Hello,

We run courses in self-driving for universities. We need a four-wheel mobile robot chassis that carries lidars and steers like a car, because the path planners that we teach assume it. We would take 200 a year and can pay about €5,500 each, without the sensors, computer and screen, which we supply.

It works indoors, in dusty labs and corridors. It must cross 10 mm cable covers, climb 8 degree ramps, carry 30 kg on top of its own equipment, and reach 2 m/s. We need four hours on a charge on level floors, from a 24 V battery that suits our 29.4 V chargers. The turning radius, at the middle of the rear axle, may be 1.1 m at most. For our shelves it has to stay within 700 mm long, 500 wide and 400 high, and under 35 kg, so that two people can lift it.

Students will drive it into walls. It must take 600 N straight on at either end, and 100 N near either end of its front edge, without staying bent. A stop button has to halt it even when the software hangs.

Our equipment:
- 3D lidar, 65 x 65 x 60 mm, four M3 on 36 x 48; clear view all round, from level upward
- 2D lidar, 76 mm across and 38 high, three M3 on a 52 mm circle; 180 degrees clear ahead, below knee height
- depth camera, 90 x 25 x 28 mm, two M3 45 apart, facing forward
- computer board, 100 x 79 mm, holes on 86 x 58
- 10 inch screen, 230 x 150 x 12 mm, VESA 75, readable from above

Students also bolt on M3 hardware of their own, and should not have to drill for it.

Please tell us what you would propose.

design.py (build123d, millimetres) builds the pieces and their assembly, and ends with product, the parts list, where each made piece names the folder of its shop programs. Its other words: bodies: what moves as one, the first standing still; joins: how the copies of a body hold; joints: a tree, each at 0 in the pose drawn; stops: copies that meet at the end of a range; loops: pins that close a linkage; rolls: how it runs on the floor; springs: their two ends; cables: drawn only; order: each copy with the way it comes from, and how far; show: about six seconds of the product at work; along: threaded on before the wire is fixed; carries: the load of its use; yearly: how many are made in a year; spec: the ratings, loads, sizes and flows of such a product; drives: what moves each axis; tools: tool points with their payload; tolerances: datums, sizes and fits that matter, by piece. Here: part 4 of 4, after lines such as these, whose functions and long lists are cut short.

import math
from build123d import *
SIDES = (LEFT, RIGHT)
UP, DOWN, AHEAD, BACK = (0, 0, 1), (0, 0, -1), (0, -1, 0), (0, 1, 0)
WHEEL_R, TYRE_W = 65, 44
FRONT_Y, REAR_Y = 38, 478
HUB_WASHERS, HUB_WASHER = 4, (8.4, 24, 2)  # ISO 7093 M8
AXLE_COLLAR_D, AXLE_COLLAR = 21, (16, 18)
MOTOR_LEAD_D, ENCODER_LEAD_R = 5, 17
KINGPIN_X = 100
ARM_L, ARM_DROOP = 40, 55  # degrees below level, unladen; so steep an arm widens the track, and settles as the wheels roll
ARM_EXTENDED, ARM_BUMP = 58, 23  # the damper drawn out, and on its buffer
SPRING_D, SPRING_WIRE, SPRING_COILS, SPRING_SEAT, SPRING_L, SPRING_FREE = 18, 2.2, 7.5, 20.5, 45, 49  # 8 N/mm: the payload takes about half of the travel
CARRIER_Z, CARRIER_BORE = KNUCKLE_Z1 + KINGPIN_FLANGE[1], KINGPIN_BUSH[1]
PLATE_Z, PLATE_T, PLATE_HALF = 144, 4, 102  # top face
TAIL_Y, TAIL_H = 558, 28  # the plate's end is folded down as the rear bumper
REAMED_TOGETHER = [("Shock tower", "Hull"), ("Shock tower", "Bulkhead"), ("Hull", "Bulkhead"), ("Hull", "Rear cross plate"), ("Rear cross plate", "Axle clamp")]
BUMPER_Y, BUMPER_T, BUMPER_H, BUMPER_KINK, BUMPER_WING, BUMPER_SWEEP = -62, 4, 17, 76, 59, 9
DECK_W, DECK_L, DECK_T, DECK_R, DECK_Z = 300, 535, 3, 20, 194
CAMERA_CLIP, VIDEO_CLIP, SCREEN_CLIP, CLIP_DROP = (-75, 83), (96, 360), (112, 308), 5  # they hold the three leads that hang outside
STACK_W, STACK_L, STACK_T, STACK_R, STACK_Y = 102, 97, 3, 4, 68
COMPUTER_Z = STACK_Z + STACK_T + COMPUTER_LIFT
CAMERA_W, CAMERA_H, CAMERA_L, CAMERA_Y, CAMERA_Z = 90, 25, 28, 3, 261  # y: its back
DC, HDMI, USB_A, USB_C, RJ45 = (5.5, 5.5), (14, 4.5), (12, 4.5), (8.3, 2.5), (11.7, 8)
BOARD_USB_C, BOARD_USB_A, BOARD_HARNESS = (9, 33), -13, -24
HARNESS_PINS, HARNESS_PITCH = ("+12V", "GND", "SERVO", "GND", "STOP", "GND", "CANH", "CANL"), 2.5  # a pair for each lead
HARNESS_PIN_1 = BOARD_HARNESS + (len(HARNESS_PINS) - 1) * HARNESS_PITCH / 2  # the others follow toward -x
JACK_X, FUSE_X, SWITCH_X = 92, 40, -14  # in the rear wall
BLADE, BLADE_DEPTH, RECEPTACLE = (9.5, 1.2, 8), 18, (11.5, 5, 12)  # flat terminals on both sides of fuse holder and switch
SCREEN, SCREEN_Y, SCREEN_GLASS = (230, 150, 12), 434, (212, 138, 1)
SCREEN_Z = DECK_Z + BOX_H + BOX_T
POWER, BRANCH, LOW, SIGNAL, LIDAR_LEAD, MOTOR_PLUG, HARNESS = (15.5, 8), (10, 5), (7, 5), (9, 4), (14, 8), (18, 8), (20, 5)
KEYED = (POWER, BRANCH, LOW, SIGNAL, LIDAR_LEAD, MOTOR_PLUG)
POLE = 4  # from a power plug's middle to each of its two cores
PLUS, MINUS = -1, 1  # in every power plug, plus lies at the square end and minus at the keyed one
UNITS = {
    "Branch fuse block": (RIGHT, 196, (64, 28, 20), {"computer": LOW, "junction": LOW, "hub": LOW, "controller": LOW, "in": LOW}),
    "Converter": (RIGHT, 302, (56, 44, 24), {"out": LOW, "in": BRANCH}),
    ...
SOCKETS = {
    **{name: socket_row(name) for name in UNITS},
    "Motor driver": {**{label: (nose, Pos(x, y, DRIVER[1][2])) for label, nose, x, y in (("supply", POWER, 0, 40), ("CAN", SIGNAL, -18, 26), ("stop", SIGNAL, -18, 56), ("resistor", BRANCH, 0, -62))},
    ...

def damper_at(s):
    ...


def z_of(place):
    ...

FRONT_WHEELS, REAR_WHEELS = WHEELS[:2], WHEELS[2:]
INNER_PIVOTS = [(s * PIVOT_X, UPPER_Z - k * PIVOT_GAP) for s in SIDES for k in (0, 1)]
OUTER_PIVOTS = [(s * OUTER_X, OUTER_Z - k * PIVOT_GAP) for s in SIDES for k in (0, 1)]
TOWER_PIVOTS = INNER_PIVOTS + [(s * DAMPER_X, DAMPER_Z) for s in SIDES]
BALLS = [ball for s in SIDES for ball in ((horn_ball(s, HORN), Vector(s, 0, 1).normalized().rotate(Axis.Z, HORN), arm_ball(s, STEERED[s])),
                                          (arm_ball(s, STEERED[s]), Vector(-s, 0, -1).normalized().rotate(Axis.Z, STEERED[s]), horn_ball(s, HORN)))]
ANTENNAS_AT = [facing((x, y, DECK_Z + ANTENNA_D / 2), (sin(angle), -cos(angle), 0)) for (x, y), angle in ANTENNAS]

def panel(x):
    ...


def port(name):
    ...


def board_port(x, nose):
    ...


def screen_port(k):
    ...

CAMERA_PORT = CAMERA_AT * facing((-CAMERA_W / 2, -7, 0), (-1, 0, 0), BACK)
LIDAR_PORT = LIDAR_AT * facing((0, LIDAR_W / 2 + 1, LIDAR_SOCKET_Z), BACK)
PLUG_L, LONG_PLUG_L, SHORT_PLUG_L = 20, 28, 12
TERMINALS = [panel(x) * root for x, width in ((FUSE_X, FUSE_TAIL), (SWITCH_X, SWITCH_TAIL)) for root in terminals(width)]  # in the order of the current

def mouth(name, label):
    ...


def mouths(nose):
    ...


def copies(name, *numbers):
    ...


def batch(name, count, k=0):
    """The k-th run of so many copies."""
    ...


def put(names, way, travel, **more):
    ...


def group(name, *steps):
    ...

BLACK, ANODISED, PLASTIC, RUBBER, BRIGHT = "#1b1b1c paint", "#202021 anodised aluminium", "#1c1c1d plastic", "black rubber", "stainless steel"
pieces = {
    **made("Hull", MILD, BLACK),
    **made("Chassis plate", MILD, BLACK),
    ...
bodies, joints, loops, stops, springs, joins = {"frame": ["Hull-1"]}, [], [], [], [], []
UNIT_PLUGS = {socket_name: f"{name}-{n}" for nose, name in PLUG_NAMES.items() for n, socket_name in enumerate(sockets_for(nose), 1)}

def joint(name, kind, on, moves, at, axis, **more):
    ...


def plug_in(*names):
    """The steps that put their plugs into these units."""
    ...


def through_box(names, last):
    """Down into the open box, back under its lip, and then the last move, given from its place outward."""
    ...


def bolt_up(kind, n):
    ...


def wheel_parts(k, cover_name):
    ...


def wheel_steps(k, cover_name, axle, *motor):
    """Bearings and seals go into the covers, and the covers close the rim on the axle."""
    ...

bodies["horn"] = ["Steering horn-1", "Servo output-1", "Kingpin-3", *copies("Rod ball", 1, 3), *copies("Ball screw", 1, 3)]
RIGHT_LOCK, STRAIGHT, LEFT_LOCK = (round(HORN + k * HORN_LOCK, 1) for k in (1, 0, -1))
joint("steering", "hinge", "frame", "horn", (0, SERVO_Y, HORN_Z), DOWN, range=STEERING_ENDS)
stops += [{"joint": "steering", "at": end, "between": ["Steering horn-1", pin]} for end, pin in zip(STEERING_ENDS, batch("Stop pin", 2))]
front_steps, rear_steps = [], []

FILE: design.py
for k, (s, side) in enumerate(zip(SIDES, ("left", "right"))):
    n, upper, lower, outward, lean = k + 1, 2 * k + 1, 2 * k + 2, (s, 0, 0), z_of(damper_at(s))
    knuckle_name, out, swing = f"{side.title()} knuckle-1", z_of(FRONT_WHEELS[k]), (0, -s, 0)
    at = lambda pivot: (pivot[0], FRONT_Y, pivot[1])
    bodies.update({
        f"{side} upper arm": [f"Suspension arm-{upper}", *batch("Arm bush", 2, 2 * k), f"Carrier bolt-{upper}", f"Carrier nut-{upper}"],
        f"{side} lower arm": [f"Suspension arm-{lower}", *batch("Arm bush", 2, 2 * k + 1), f"Carrier bolt-{lower}", f"Carrier nut-{lower}"],
        f"{side} carrier": [f"Carrier-{n}", *batch("Carrier bush", 4, k), *batch("Kingpin bush", 2, k)],
        f"{side} knuckle": [knuckle_name, f"Kingpin-{n}", f"Front axle-{n}", *batch("Hub washer", HUB_WASHERS, k), *batch("Axle washer", 2, k),
                            f"Axle nut-{n}", f"Knuckle nut-{n}", f"Inboard bearing inner ring-{n}", f"Outboard bearing inner ring-{n}", f"Rod ball-{lower}", f"Ball screw-{lower}"],
        f"{side} front wheel": wheel_parts(k, f"Front cover-{n}"),
        f"{side} rear wheel": wheel_parts(k + 2, f"Motor cover-{n}") + [f"Magnet ring-{n}", f"Encoder ring-{n}"],
        f"{side} damper": [f"Damper body-{n}", f"Damper spacer-{n}", *batch("Spring collar", 2, k)],
        f"{side} damper rod": [f"Damper rod-{n}", f"Damper buffer-{n}"],
        f"{side} tie rod": [f"Tie rod-{n}", *batch("Rod end", 2, k), *batch("Rod nut", 2, k)]})
    joint(f"{side} suspension", "hinge", "frame", f"{side} upper arm", at(INNER_PIVOTS[2 * k]), swing, range=[ARM_DROOP - ARM_EXTENDED, ARM_DROOP - ARM_BUMP], holds_by="load")
    joint(f"{side} lower arm", "hinge", "frame", f"{side} lower arm", at(INNER_PIVOTS[2 * k + 1]), swing)
    joint(f"{side} carrier", "hinge", f"{side} upper arm", f"{side} carrier", at(OUTER_PIVOTS[2 * k]), swing)
    joint(f"{side} kingpin", "hinge", f"{side} carrier", f"{side} knuckle", (s * KINGPIN_X, FRONT_Y, CARRIER_Z), UP)
    joint(f"{side} front wheel", "hinge", f"{side} knuckle", f"{side} front wheel", FRONT_WHEELS[k].position, out * s)
    joint(f"{side} rear wheel", "hinge", "frame", f"{side} rear wheel", REAR_WHEELS[k].position, (1, 0, 0))
    joint(f"{side} damper", "hinge", "frame", f"{side} damper", at(TOWER_PIVOTS[4 + k]), swing)
    joint(f"{side} damper rod", "slide", f"{side} damper", f"{side} damper rod", at(OUTER_PIVOTS[2 * k]), lean)
    # The rod spins freely between its balls; so neither ball tilts more than 24 of its 30 degrees.
    joint(f"{side} tie rod", "ball", "horn", f"{side} tie rod", BALLS[2 * k][0], (BALLS[2 * k][2] - BALLS[2 * k][0]).normalized(), range={"tilt": [-45, 35], "lean": [-15, 15], "turn": [-13, 30]})
    loops += [{"between": [f"{side} lower arm", f"{side} carrier"], "at": at(OUTER_PIVOTS[2 * k + 1]), "axis": swing},
              {"between": [f"{side} damper rod", f"{side} upper arm"], "at": at(OUTER_PIVOTS[2 * k]), "axis": swing},
              {"between": [f"{side} tie rod", f"{side} knuckle"], "type": "ball", "at": BALLS[2 * k + 1][0], "axis": BALLS[2 * k + 1][1]}]
    stops += [{"joint": f"{side} suspension", "at": ARM_DROOP - end, "between": [f"Damper {name}-{n}", f"Damper body-{n}"]} for end, name in ((ARM_EXTENDED, "rod"), (ARM_BUMP, "buffer"))]
    springs.append({"copy": f"Spring-{n}", "from": [f"{side} damper rod", (damper_at(s) * Pos(0, 0, SPRING_SEAT)).position],
                    "to": [f"{side} damper", (damper_at(s) * Pos(0, 0, SPRING_SEAT + SPRING_L)).position]})
    joins += [[bush_name, f"Suspension arm-{arm_n}", "press"] for arm_n in (upper, lower) for bush_name in batch("Arm bush", 2, arm_n - 1)]
    joins += [[name, f"Carrier-{n}", "press"] for name in batch("Carrier bush", 4, k) + batch("Kingpin bush", 2, k)]
    joins += [[f"Magnet ring-{n}", f"Rim-{n + 2}", "glue"], [f"Encoder ring-{n}", f"Motor cover-{n}", "glue"], [f"Encoder board-{n}", f"Motor axle-{n}", "glue"],
              [f"Stator-{n}", f"Motor axle-{n}", "press"], [f"Lead seal-{n}", f"Motor axle-{n}", "press"], [f"Damper spacer-{n}", f"Damper body-{n}", "glue"]]
    joins += [[name, f"Axle clamp-{n}", "press"] for name in batch("Clamp dowel", 2, k)]
    for wheel, cover_name in ((n, f"Front cover-{n}"), (n + 2, f"Motor cover-{n}")):
        joins += [[f"Tyre-{wheel}", f"Rim-{wheel}", "press"], [f"Inboard bearing outer ring-{wheel}", f"Inner cover-{wheel}", "press"], [f"Outboard bearing outer ring-{wheel}", cover_name, "press"]]

    rear_steps += [group(f"stator {n}", f"Motor axle-{n}", put(f"Stator key-{n}", Plane(REAR_WHEELS[k]).y_dir, 10), put([f"Stator-{n}", f"Stator winding-{n}"], (-s, 0, 0), 110),
                         put(f"Stator clip-{n}", (-s, 0, 0), 85), put(f"Encoder board-{n}", outward, 20), put(f"Lead seal-{n}", (-s, 0, 0), 12)),
                   *wheel_steps(k + 2, f"Motor cover-{n}", f"@stator {n}", put(f"Magnet ring-{n}", outward, 45)),
                   group(f"clamp {n}", f"Axle clamp-{n}", put(batch("Clamp dowel", 2, k), UP, 10))]
    along_rod = (BALLS[2 * k][2] - BALLS[2 * k][0]).normalized()
    front_steps += [
        *(group(f"arm {a}", f"Suspension arm-{a}", put(f"Arm bush-{2 * a - 1}", AHEAD, 8), put(f"Arm bush-{2 * a}", BACK, 8)) for a in (upper, lower)),
        group(f"{side} upright", f"Carrier-{n}", put(copies("Carrier bush", 4 * k + 1, 4 * k + 3), AHEAD, 10), put(copies("Carrier bush", 4 * k + 2, 4 * k + 4), BACK, 10),
              put(f"Kingpin bush-{upper}", DOWN, 18), put(f"Kingpin bush-{lower}", UP, 10), put(knuckle_name, DOWN, 15), put(f"Kingpin-{n}", UP, 32)),
        group(f"{side} coil-over", {"put": [f"Damper rod-{n}", f"Damper body-{n}", f"Damper buffer-{n}"]}, put(f"Spring-{n}", lean, 75), *(put(name, lean, 30) for name in batch("Spring collar", 2, k)),
              put(f"Damper spacer-{n}", AHEAD, 20)),
        group(f"{side} rod", f"Tie rod-{n}", put(f"Rod nut-{upper}", -along_rod, 15), put(f"Rod nut-{lower}", along_rod, 15),
              put([f"Rod end-{upper}", f"Rod ball-{upper}"], -along_rod, 12), put([f"Rod end-{lower}", f"Rod ball-{lower}"], along_rod, 12)),
        *wheel_steps(k, f"Front cover-{n}", f"Front axle-{n}"),
        put(f"@arm {lower}", outward, 30), *bolt_up("Tower", lower), put(f"@arm {upper}", outward, 30), *bolt_up("Tower", upper),
        put(f"@{side} upright", outward, 30), *bolt_up("Carrier", lower), put(f"@{side} coil-over", UP, 40), *bolt_up("Tower", k + 5), *bolt_up("Carrier", upper),
        put(f"@wheel {n}", out, 30), put(f"Axle washer-{lower}", -out, 12), put(f"Knuckle nut-{n}", -out, 12),
        *(put(name, out, 22) for name in (*batch("Hub washer", HUB_WASHERS, k), f"Axle washer-{upper}", f"Axle nut-{n}"))]

joins += [["Bumper-1", "Bumper tray-1", "weld"]]  # a 3 mm fillet under the tray
joins += [[name, sheet, "press"] for kind, sheet in (("Clinch nut", "Rear box-1"), ("Strap nut", "Deck-1"), ("Frame nut", "Hull-1"), ("Computer standoff", "Computer plate-1"), ("Tower dowel", "Bulkhead-1"))
          for name in batch(kind, 4)]
joins += [[name, "Steering bridge-1", "press"] for name in batch("Kingpin bush", 2, 2) + batch("Stop pin", 2)] + [[name, "Rear cross plate-1", "press"] for name in batch("Cross plate dowel", 2)]
joins += [[name, "Controller board-1", "solder"] for name in (*batch("USB-C socket", 2), "USB-A socket-1", "Harness socket-1")]
joins += [[name, "Computer-1", "solder"] for name in ("Computer sockets-1", "Computer header-1", "Computer service port-1")]
joins += [[name, "Computer sockets-1", "press"] for name in ("Supply plug-1", "Video plug-1", "Network plug-2", *batch("USB-A plug", 3, 1))]
joins += [[a, b, "press"] for a, b in (("USB-C plug-1", "USB-C socket-1"), ("USB-C plug-2", "USB-C socket-2"), ("USB-C plug-3", "Screen-1"), ("Screen plug-1", "Screen-1"), ("Camera plug-1", "Depth camera-1"),
                                       ("Gamepad receiver-1", "USB-A socket-1"), ("Harness plug-1", "Harness socket-1"))]
joins += [[copy, f"{name}-1", "press"] for (name, _), copy in UNIT_PLUGS.items()]
joins += [[copy, name, "press"] for k, name in enumerate(("Fuse holder-1", "Main switch-1")) for copy in batch("Receptacle", 2, k)]
joins += [["Main switch-1", "Rear box-1", "snap"], ["Battery pad-1", "Rear box-1", "glue"], ["Battery pad-2", "Battery strap-1", "glue"]]
joins += [[name, "Deck-1", "glue"] for name in batch("Cable clip", 3)]
joins += [["Cable tie-1", name, "tie"] for name in ("Deck-1", "Antenna-1", "Antenna-2")]

order = [
    group("bumper", "Bumper tray-1", put("Bumper-1", AHEAD, 10)),
    {"put": ["Hull-1"]},
    put(batch("Frame nut", 4), DOWN, 10), put("Bulkhead-1", UP, 40),
    *(step for k, s in enumerate(SIDES) for step in (put(batch("Tower dowel", 2, k), (s, 0, 0), 20), put(f"Shock tower-{k + 1}", (s, 0, 0), 20), put(batch("Tower screw", 2, k), (s, 0, 0), 25))),
    put(["Motor driver-1", "Brake resistor-1"], UP, 70), put(batch("Hull unit screw", 8), DOWN, 15),
    put("Chassis plate-1", UP, 60), put(batch("Frame screw", 4), UP, 15), put(copies("Deck post", *range(3, 9)), UP, 10), put(batch("Post screw", 6), DOWN, 25),
    *front_steps,
    group("linkage", "Steering bridge-1", put(["Kingpin bush-5", *batch("Stop pin", 2)], UP, 15), put("Kingpin bush-6", DOWN, 10), put("Steering horn-1", UP, 15), put("Kingpin-3", DOWN, 40),
          *(step for k, side in ((0, "left"), (2, "right")) for step in (put(f"@{side} rod", BALLS[k][1], 10), put(f"Ball screw-{k + 1}", BALLS[k][1], 22)))),
    put("@linkage", DOWN, 90), *(put(batch("Bridge screw", 2, k), (s, 0, 0), 15) for k, s in enumerate(SIDES)), *(put(f"Ball screw-{k + 1}", BALLS[k][1], 22) for k in (1, 3)),
    put(["Servo-1", "Servo output-1"], UP, 30), put(batch("Servo screw", 4), UP, 15),
    # Each motor's lead passes axle, seal and bearing with its crimped contacts loose; they click into the plug once the wheel is shut, and can be released again.
    *rear_steps,
    group("rear axle", "Rear cross plate-1", put(batch("Cross plate dowel", 2), UP, 15), put(["@wheel 3"], (1, 0, 0), 50), put(["@clamp 1"], DOWN, 25), put(batch("Clamp screw", 4), UP, 20),
          put(["@wheel 4"], (-1, 0, 0), 50), put(["@clamp 2"], DOWN, 25), put(batch("Clamp screw", 4, 1), UP, 20)),
    put("@rear axle", DOWN, 70), put(batch("Cross plate screw", 4), UP, 70), put(batch("Motor grommet", 2), DOWN, 20), *plug_in("Motor driver", "Brake resistor"),
    put("@bumper", AHEAD, 60), put(batch("Tray screw", 4), UP, 22), put("Plane lidar-1", UP, 20), put(batch("Lidar screw", 3), DOWN, 12),
    put([f"{name}-1" for name in UNITS], UP, 30), put(batch("Unit screw", 2 * len(UNITS)), UP, 15), *plug_in(*UNITS, "Servo", "Plane lidar"),
    group("sensor head", "Lidar plate-1", put("Camera bracket-1", DOWN, 25), put(copies("Plate washer", 3, 4, 5), UP, 5), put(batch("Bracket screw", 3), UP, 15), put(batch("Bracket nut", 3), DOWN, 10),
          put(["Depth camera-1", "Camera window-1", *batch("Stereo lens", 2), "Projector lens-1", "Colour lens-1"], AHEAD, 10), put(batch("Camera screw", 2), BACK, 10),
          put(["Dome lidar-1", "Lidar dome-1"], UP, 10), put(copies("Plate washer", 6, 7, 8, 9), DOWN, 5), put(copies("Lidar screw", 4, 5, 6, 7), DOWN, 12)),
    group("stack", "Computer plate-1", put(batch("Computer standoff", 4), DOWN, 12), put(batch("Stack standoff", 4), DOWN, 10), put(batch("Stack screw", 4, 1), UP, 12),
          put(["Computer-1", "Computer sockets-1", "Computer header-1", "Computer service port-1"], UP, 15), put(batch("Lidar post", 4), UP, 10),
          put(batch("Lidar rail", 2), UP, 10), put(batch("Rail screw", 4), UP, 15)),
    group("controller", "Controller board-1", put([*batch("USB-C socket", 2), "USB-A socket-1", "Harness socket-1"], UP, 10)),
    group("deck", "Deck-1", put(batch("Strap nut", 4) + batch("Cable clip", 3) + batch("Deck post", 2), DOWN, 10), put(batch("Front deck screw", 2), UP, 15),
          put(["Slot grommet-1", "Deck grommet-1"], UP, 10), put(batch("Board standoff", 4), UP, 10), put(batch("Board screw", 4), DOWN, 10), put("@controller", UP, 10),
          put(batch("Board screw", 4, 1), UP, 10), put(["Antenna-1", "Antenna connector-1"], UP, 15), put(["Antenna-2", "Antenna connector-2"], UP, 15), {"put": ["Cable tie-1"], "in_place": "tied"},
          put("@stack", UP, 20), put(batch("Stack screw", 4), DOWN, 10)),
    put("@deck", UP, 60), put(batch("Deck screw", 2), UP, 15), put(batch("Front post screw", 2), DOWN, 20),
    put("@sensor head", UP, 20), put(batch("Plate washer", 2), UP, 5), put(batch("Lidar plate screw", 2), UP, 15),
    group("box", "Rear box-1", *({"put": batch("Clinch nut", 2, k), "path": [[0, 0, -4], [0, way * 20, 0], [0, 0, 20]]} for k, way in enumerate(SIDES)),
          put(["Main switch-1", "Charging socket-1"], BACK, 40), through_box(["Fuse holder-1", "Charging socket nut-1"], (0, -15, 0)), put("Fuse holder nut-1", BACK, 15),
          put("Stop button-1", (-1, 0, 0), 40), through_box(["Stop button nut-1"], (35, 0, 0)), put("Battery pad-1", UP, 60)),
    put("@box", UP, 20), put(copies("Deck screw", 3, 4, 5, 6), UP, 65), put("Box grommet-1", UP, 12),
    *(through_box([name], z_of(at) * 9) for name, at in zip(batch("Receptacle", 4), TERMINALS)), put("Battery-1", UP, 55),
    group("strap", "Battery strap-1", put("Battery pad-2", DOWN, 50)),
    put("@strap", UP, 55), put(batch("Strap screw", 4), UP, 15), *plug_in("Battery", "Stop button"),
    group("lid", "Screen carrier-1", put(["Screen-1", "Screen glass-1", "Screen key-1"], UP, 10), put(batch("Screen screw", 4), DOWN, 10)),
    put("@lid", UP, 20), put(batch("Lid screw", 4), UP, 12),
    put(["Supply plug-1", "Video plug-1", "Network plug-2", "Lidar plug-1", "Harness plug-1", *batch("USB-A plug", 3, 1), *batch("USB-C plug", 2)], BACK, 10),
    put(["Screen plug-1", "USB-C plug-3", "Gamepad receiver-1"], (1, 0, 0), 10), put("Camera plug-1", (-1, 0, 0), 10),
]


def lead(d, *points, finish=RUBBER, sweep=0):
    """A cable on the frame, straight between the points and bent round each of them: tightly, or as widely as sweep where it hangs free."""
    points = [Vector(p) for p in points]
    ways = [(b - a).normalized() for a, b in zip(points, points[1:])]
    room = [(b - a).length / (1 if k in (0, len(ways) - 1) else 2) for k, (a, b) in enumerate(zip(points, points[1:]))]
    through = [(points[0], ways[0])]
    for k, (corner, before, after) in enumerate(zip(points[1:], ways, ways[1:])):
        half = math.radians(before.get_angle(after)) / 2
        free = corner.Z > DECK_Z or abs(corner.X) > DECK_W / 2
        radius, inward = max(3.3 * d + 0.5, min(sweep * free, min(room[k:k + 2]) / math.tan(half))), (after - before).normalized()
        through += [(corner - before * radius * math.tan(half), before), (corner + inward * radius * (1 / math.cos(half) - 1), (before + after).normalized()), (corner + after * radius * math.tan(half), after)]
    through.append((points[-1], ways[-1]))
    through = [a for a, b in zip(through, through[1:] + [None]) if not b or (a[0] - b[0]).length > 0.5]
    return {"d": d, "finish": finish, "through": [["frame", [round(v, 2) for v in at], [round(v, 3) for v in way]] for at, way in through]}


def tail(place, length):
    """Where the lead leaves a plug."""
    return (place * Pos(0, 0, length)).position


def out_of(name, label, run, core=0):
    """Where a lead, or one of two cores, leaves its plug in a unit; and the corner that it runs straight to."""
    place, length = mouth(name, label) * Pos(core * POLE, 0, 0), SHORT_PLUG_L if SOCKETS[name][label][0] in KEYED else PLUG_L
    return tail(place, length), tail(place, length + run)


def into(*end):
    return out_of(*end)[::-1]


def off_terminal(k, run):
    return tail(TERMINALS[k], RECEPTACLE[2]), tail(TERMINALS[k], RECEPTACLE[2] + run)


def from_computer(name, y, z):
    """Out of a plug, down through the deck's slot at y, to a run at height z."""
    start = tail(port(name), PLUG_L)
    return start, (start.X, y, start.Z), (start.X, y, z)


def from_harness(pin, y, z):
    """The lead on that pin of the controller's plug and on the next, down through the deck at y, to a run at height z."""
    start = tail(board_port(HARNESS_PIN_1 - (HARNESS_PINS.index(pin) + 0.5) * HARNESS_PITCH, HARNESS), SHORT_PLUG_L)
    return start, (start.X, y, start.Z), (start.X, y, z)


def motor_leads(k):
    """From the encoder through the stator's web, and from there through the axle to the driver."""
    axle, plug_end = REAR_WHEELS[k], tail(mouths(MOTOR_PLUG)[k], SHORT_PLUG_L)
    board, web, bore = ((axle * Pos(0, y, z)).position for y, z in ((ENCODER_LEAD_R, AXLE_COLLAR[1]), (ENCODER_LEAD_R, 0), (0, -16)))
    return lead(2.2, board, web), lead(MOTOR_LEAD_D, web, bore, (plug_end.X, REAR_Y, WHEEL_R), (plug_end.X, REAR_Y, plug_end.Z), plug_end)


def through_clip(at, way):
    """Two points in line with a clip under the deck."""
    return [Vector(*at, DECK_Z - DECK_T - CLIP_DROP) + Vector(way) * k * 15 for k in (-1, 1)]


RED, USB_ENDS = "#a01810 plastic", [tail(board_port(x, USB_C), LONG_PLUG_L) for x in BOARD_USB_C]

# Supply rails
#   24 V, 40 A: battery, fuse, main switch, fuse block; drives 25 A, servo 4 A and converter 2.2 A make 31 A at most. The charging socket goes to the pack's own fused socket.
#   24 V switched, 30 A fuse: fuse block, stop relay, motor driver, which takes 25 A at most; each winding has 9 A at 4 N m and 22 A at 10 N m, and makes 9.4 of the 12 V that an empty pack gives it at full speed
#   24 V switched, 5 A fuse: fuse block, the relay's coil and second contact, steering servo (4 A at its peak)
#   12 V, 6 A: fuse block (5 A fuse), converter, branch fuse block; feeds computer (2.1 A), 3D lidar (0.6 A), USB hub (1 A) and controller (0.3 A), each by its fuse
#   5 V: from the hub to 2D lidar and screen, from the computer to the camera, from the driver to encoders and Hall sensors
#   Braking: the pack takes up to 10 A back through its protection board; when that cuts it off, the driver's chopper gives 290 W to the brake resistor from 31 V,
#     which is over the charger's 29.4 V and under the servo's 32 V.
# Drives and sensors
#   each hub motor, with its Hall sensors, thermistor and encoder: one channel of the driver, by a hybrid lead (3 x 1 mm2 in PTFE and 8 signal cores) through its axle
#   servo: the controller's pulse output; driver: the controller's CAN
#   3D lidar: junction, then Ethernet; camera and controller: the computer's USB; 2D lidar and screen: the hub; antennas: the radio card
# Stop button: one contact opens the driver's quick-stop input, so that it brakes at once, without the controller. The other drops the relay, which tells the controller, and cuts drives
#   and servo after 3 s: later than the longest stop, 2.6 s laden and downhill. The driver then shorts the windings. There is no holding brake, so the robot is parked on level ground.
# The 4.5 mm power leads are single cores of 4 mm2; every other lead holds all its poles.
cables = [
    lead(4.5, *out_of("Battery", "main", 16, PLUS), tail(TERMINALS[0], RECEPTACLE[2]), finish=RED),  # battery to fuse
    lead(4.5, *(tail(at, RECEPTACLE[2]) for at in TERMINALS[1:3]), finish=RED),  # fuse to switch
    lead(4.5, *off_terminal(3, 13), (-50, 495, 189), (-45, 475, 172), *into("Fuse block", "in", 16, PLUS), finish=RED),  # switch to fuse block
    lead(4.5, *out_of("Battery", "main", 14, MINUS), (29, 511, 233), (-48, 512, 235), (-48, 508, 189), *into("Fuse block", "in", 30, MINUS)),  # battery's minus to fuse block
    lead(3.5, out_of("Battery", "charge", 0)[0], tail(panel(JACK_X), -13)),  # charging socket to battery
    lead(4.5, *out_of("Fuse block", "drives", 4, PLUS), *into("Stop relay", "drives in", 4, PLUS), finish=RED),  # fuse block to relay
    lead(4.5, *out_of("Fuse block", "drives", 10, MINUS), (-20, 428, 163), *into("Stop relay", "drives in", 16, MINUS)),  # its minus, which crosses over it
    lead(4.5, *out_of("Stop relay", "drives out", 5, PLUS), (19, 429, 165), *into("Motor driver", "supply", 16, PLUS), finish=RED),  # relay to driver
    lead(4.5, *out_of("Stop relay", "drives out", 7, MINUS), (31, 437, 148), *into("Motor driver", "supply", 16, MINUS)),  # its minus
    lead(3.5, *out_of("Motor driver", "resistor", 19), *into("Brake resistor", "in", 10), finish=RED),  # brake resistor
    *motor_leads(0), *motor_leads(1),
    lead(3.5, *out_of("Fuse block", "servo", 48), *into("Stop relay", "servo in", 4), finish=RED),  # fuse block to the relay's coil and second contact
    lead(3.5, *out_of("Stop relay", "servo out", 11), (38, 309, 173), *into("Servo", "supply", 13), finish=RED),  # relay to servo
    lead(3.5, *out_of("Fuse block", "converter", 10), *into("Converter", "in", 16), finish=RED),  # fuse block to converter
    lead(3.5, *out_of("Converter", "out", 17), *into("Branch fuse block", "in", 10), finish=RED),  # converter to branch fuses
    lead(3.5, *from_computer("supply", 149, 186), *into("Branch fuse block", "computer", 8)),  # computer's supply
    lead(2.5, *out_of("Branch fuse block", "junction", 30), *into("Lidar junction", "supply", 4)),  # 3D lidar's supply
    lead(2.5, *out_of("Branch fuse block", "hub", 4), *into("USB hub", "supply", 6)),  # hub's supply
    lead(2.2, *from_harness("+12V", 319, 184), *into("Branch fuse block", "controller", 7)),  # controller's supply
    lead(2.5, *out_of("Stop button", "contacts", 5, 0.5), (-47, 511, 186), *into("Stop relay", "button", 4)),  # stop button to relay
    lead(2.5, *out_of("Stop button", "contacts", 12, -0.5), (-48, 494, 176), *into("Motor driver", "stop", 10)),  # stop button to the driver's quick stop
    lead(2.2, *from_harness("STOP", 312, 148), *into("Stop relay", "state", 4)),  # relay's state
    lead(2.2, *from_harness("CANH", 316, 184), *into("Motor driver", "CAN", 14)),  # CAN
    lead(2.2, *from_harness("SERVO", 318, 168), (-36, 199, 171), *into("Servo", "pulse", 8)),  # servo's pulse
    lead(6, tail(LIDAR_PORT, 27), (5, 176, LIDAR_PORT.position.Z), (5, 153, 220), (10, 159, 175), *into("Lidar junction", "lidar", 10), sweep=26),  # 3D lidar to its junction
    lead(4.5, *from_computer("lidar", 158, 185), *into("Lidar junction", "network", 11)),  # Ethernet
    lead(4, tail(CAMERA_PORT, PLUG_L), (-84, CAMERA_Y - 7, CAMERA_Z), (-98, 10, 218), (-80, 22, 200), (-76, 42, 176), *through_clip(CAMERA_CLIP, BACK),
         (-60, 117, 184), (-19, 152, 181), *from_computer("camera", 152, 186)[::-1], sweep=24),  # camera
    lead(3.5, *from_computer("hub", 158, 184), *into("USB hub", "computer", 9)),  # computer to hub
    lead(3.5, USB_ENDS[0], (9, 292, USB_ENDS[0].Z), (-12, 313, USB_ENDS[0].Z), (-21, 301, 183), *from_computer("controller", 151, 169)[::-1]),  # controller to computer
    lead(3, USB_ENDS[1], (33, 292, USB_ENDS[1].Z), (-12, 315, 210), (-14, 315, 186), *into("USB hub", "controller", 4)),  # controller's service port to hub
    lead(3, *out_of("Plane lidar", "USB", 4), (21, 84, 151), (33, 189, 148), *into("USB hub", "scanner", 9)),  # 2D lidar to hub
    lead(4.5, tail(screen_port(0), LONG_PLUG_L), (167, 410, SCREEN_Z + SCREEN[2] / 2), (172, 424, 182), (96, 424, 182), *through_clip(VIDEO_CLIP, AHEAD),
         (6, 192, 185), *from_computer("screen", 152, 186)[::-1], sweep=30),  # video
    lead(4, tail(screen_port(1), LONG_PLUG_L), (160, 378, SCREEN_Z + SCREEN[2] / 2), (165, 348, 210), (155, 316, 182), *through_clip(SCREEN_CLIP, (-1, 0, 0)),
         (58, 311, 175), (37, 316, 167), *into("USB hub", "screen", 10), sweep=40),  # screen to hub
    *[lead(1.2, tail(p, -7), tail(p, -17), (x, 140, 218), (x, 124, COMPUTER_Z - 2), (x, STACK_Y + 39, COMPUTER_Z - 2)) for p, x in zip(ANTENNAS_AT, (24, 28))],  # antennas
]


def driving(steering, roll, seconds, bump=0):
    each = {"suspension": bump, "tie rod.turn": round(-0.65 * steering, 1)}
    return {"move": {"steering": steering, "roll": roll, **{f"{side} {name}": value for side in ("left", "right") for name, value in each.items()}}, "seconds": seconds}


product = {
    "name": "Ackermann lidar robot chassis",
    "yearly": 200,
    "pieces": pieces,
    "bodies": bodies,
    "joins": joins,
    "joints": joints,
    "loops": loops,
    "stops": stops,
    "springs": springs,
    "drives": [{"joint": "steering", "by": ["Servo-1", "Servo output-1"], "rated": 8, "peak": 12, "speed": 150},
               *[{"joint": f"{side} rear wheel", "by": [f"Stator-{n}", f"Magnet ring-{n}"], "rated": 4, "peak": 10, "speed": 1800} for n, side in ((1, "left"), (2, "right"))]],
    "tools": [{"on": "Deck-1", "at": [0, DECK_L / 2, DECK_Z], "payload_kg": 30}],
    "rolls": {"along": AHEAD, "wheels": [[f"{side} {end} wheel", f"Tyre-{n}"] for n, (end, side) in enumerate(((e, s) for e in ("front", "rear") for s in ("left", "right")), 1)]},
    "carries": [{"on": ["Deck-1"], "newtons": 300}],
    "cables": cables,
    "order": order,
    "tolerances": {"together": [list(pair) for pair in REAMED_TOGETHER]},
    "show": [{"light": True, "seconds": 0.5}, driving(STRAIGHT, 200, 1), driving(RIGHT_LOCK, 400, 1.1), driving(RIGHT_LOCK, 450, 0.6, bump=ARM_DROOP - ARM_BUMP),
             driving(LEFT_LOCK, 600, 1.5, bump=ARM_DROOP - ARM_BUMP), driving(0, 0, 1.8)],
    "spec": {"size": [400, 620, 320], "grams": 30000, "volts": 24, "watts": 50, "run_hours": 4,
             "loads": [{"on": "Bumper-1", "newtons": 600, "way": BACK, "at": [0, BUMPER_Y, PLATE_Z]},
                       {"on": "Bumper-1", "newtons": 100, "way": BACK, "at": [BUMPER_KINK + BUMPER_WING - 5, BUMPER_Y + 8, PLATE_Z - 5]},
                       {"on": "Chassis plate-1", "newtons": 600, "way": AHEAD, "at": [0, TAIL_Y, PLATE_Z - TAIL_H / 2]},
                       {"on": "Deck-1", "newtons": 150, "way": DOWN, "at": [DECK_W / 2 - 10, 10, DECK_Z]},
                       {"on": "Depth camera-1", "newtons": 100, "way": DOWN}, {"on": "Dome lidar-1", "newtons": 100, "way": BACK}],
             "work": [{"drive": "steering", "by": "motor", "out": "left kingpin", "travel": 50, "newtons": 4300, "rated": 8000}]},
}
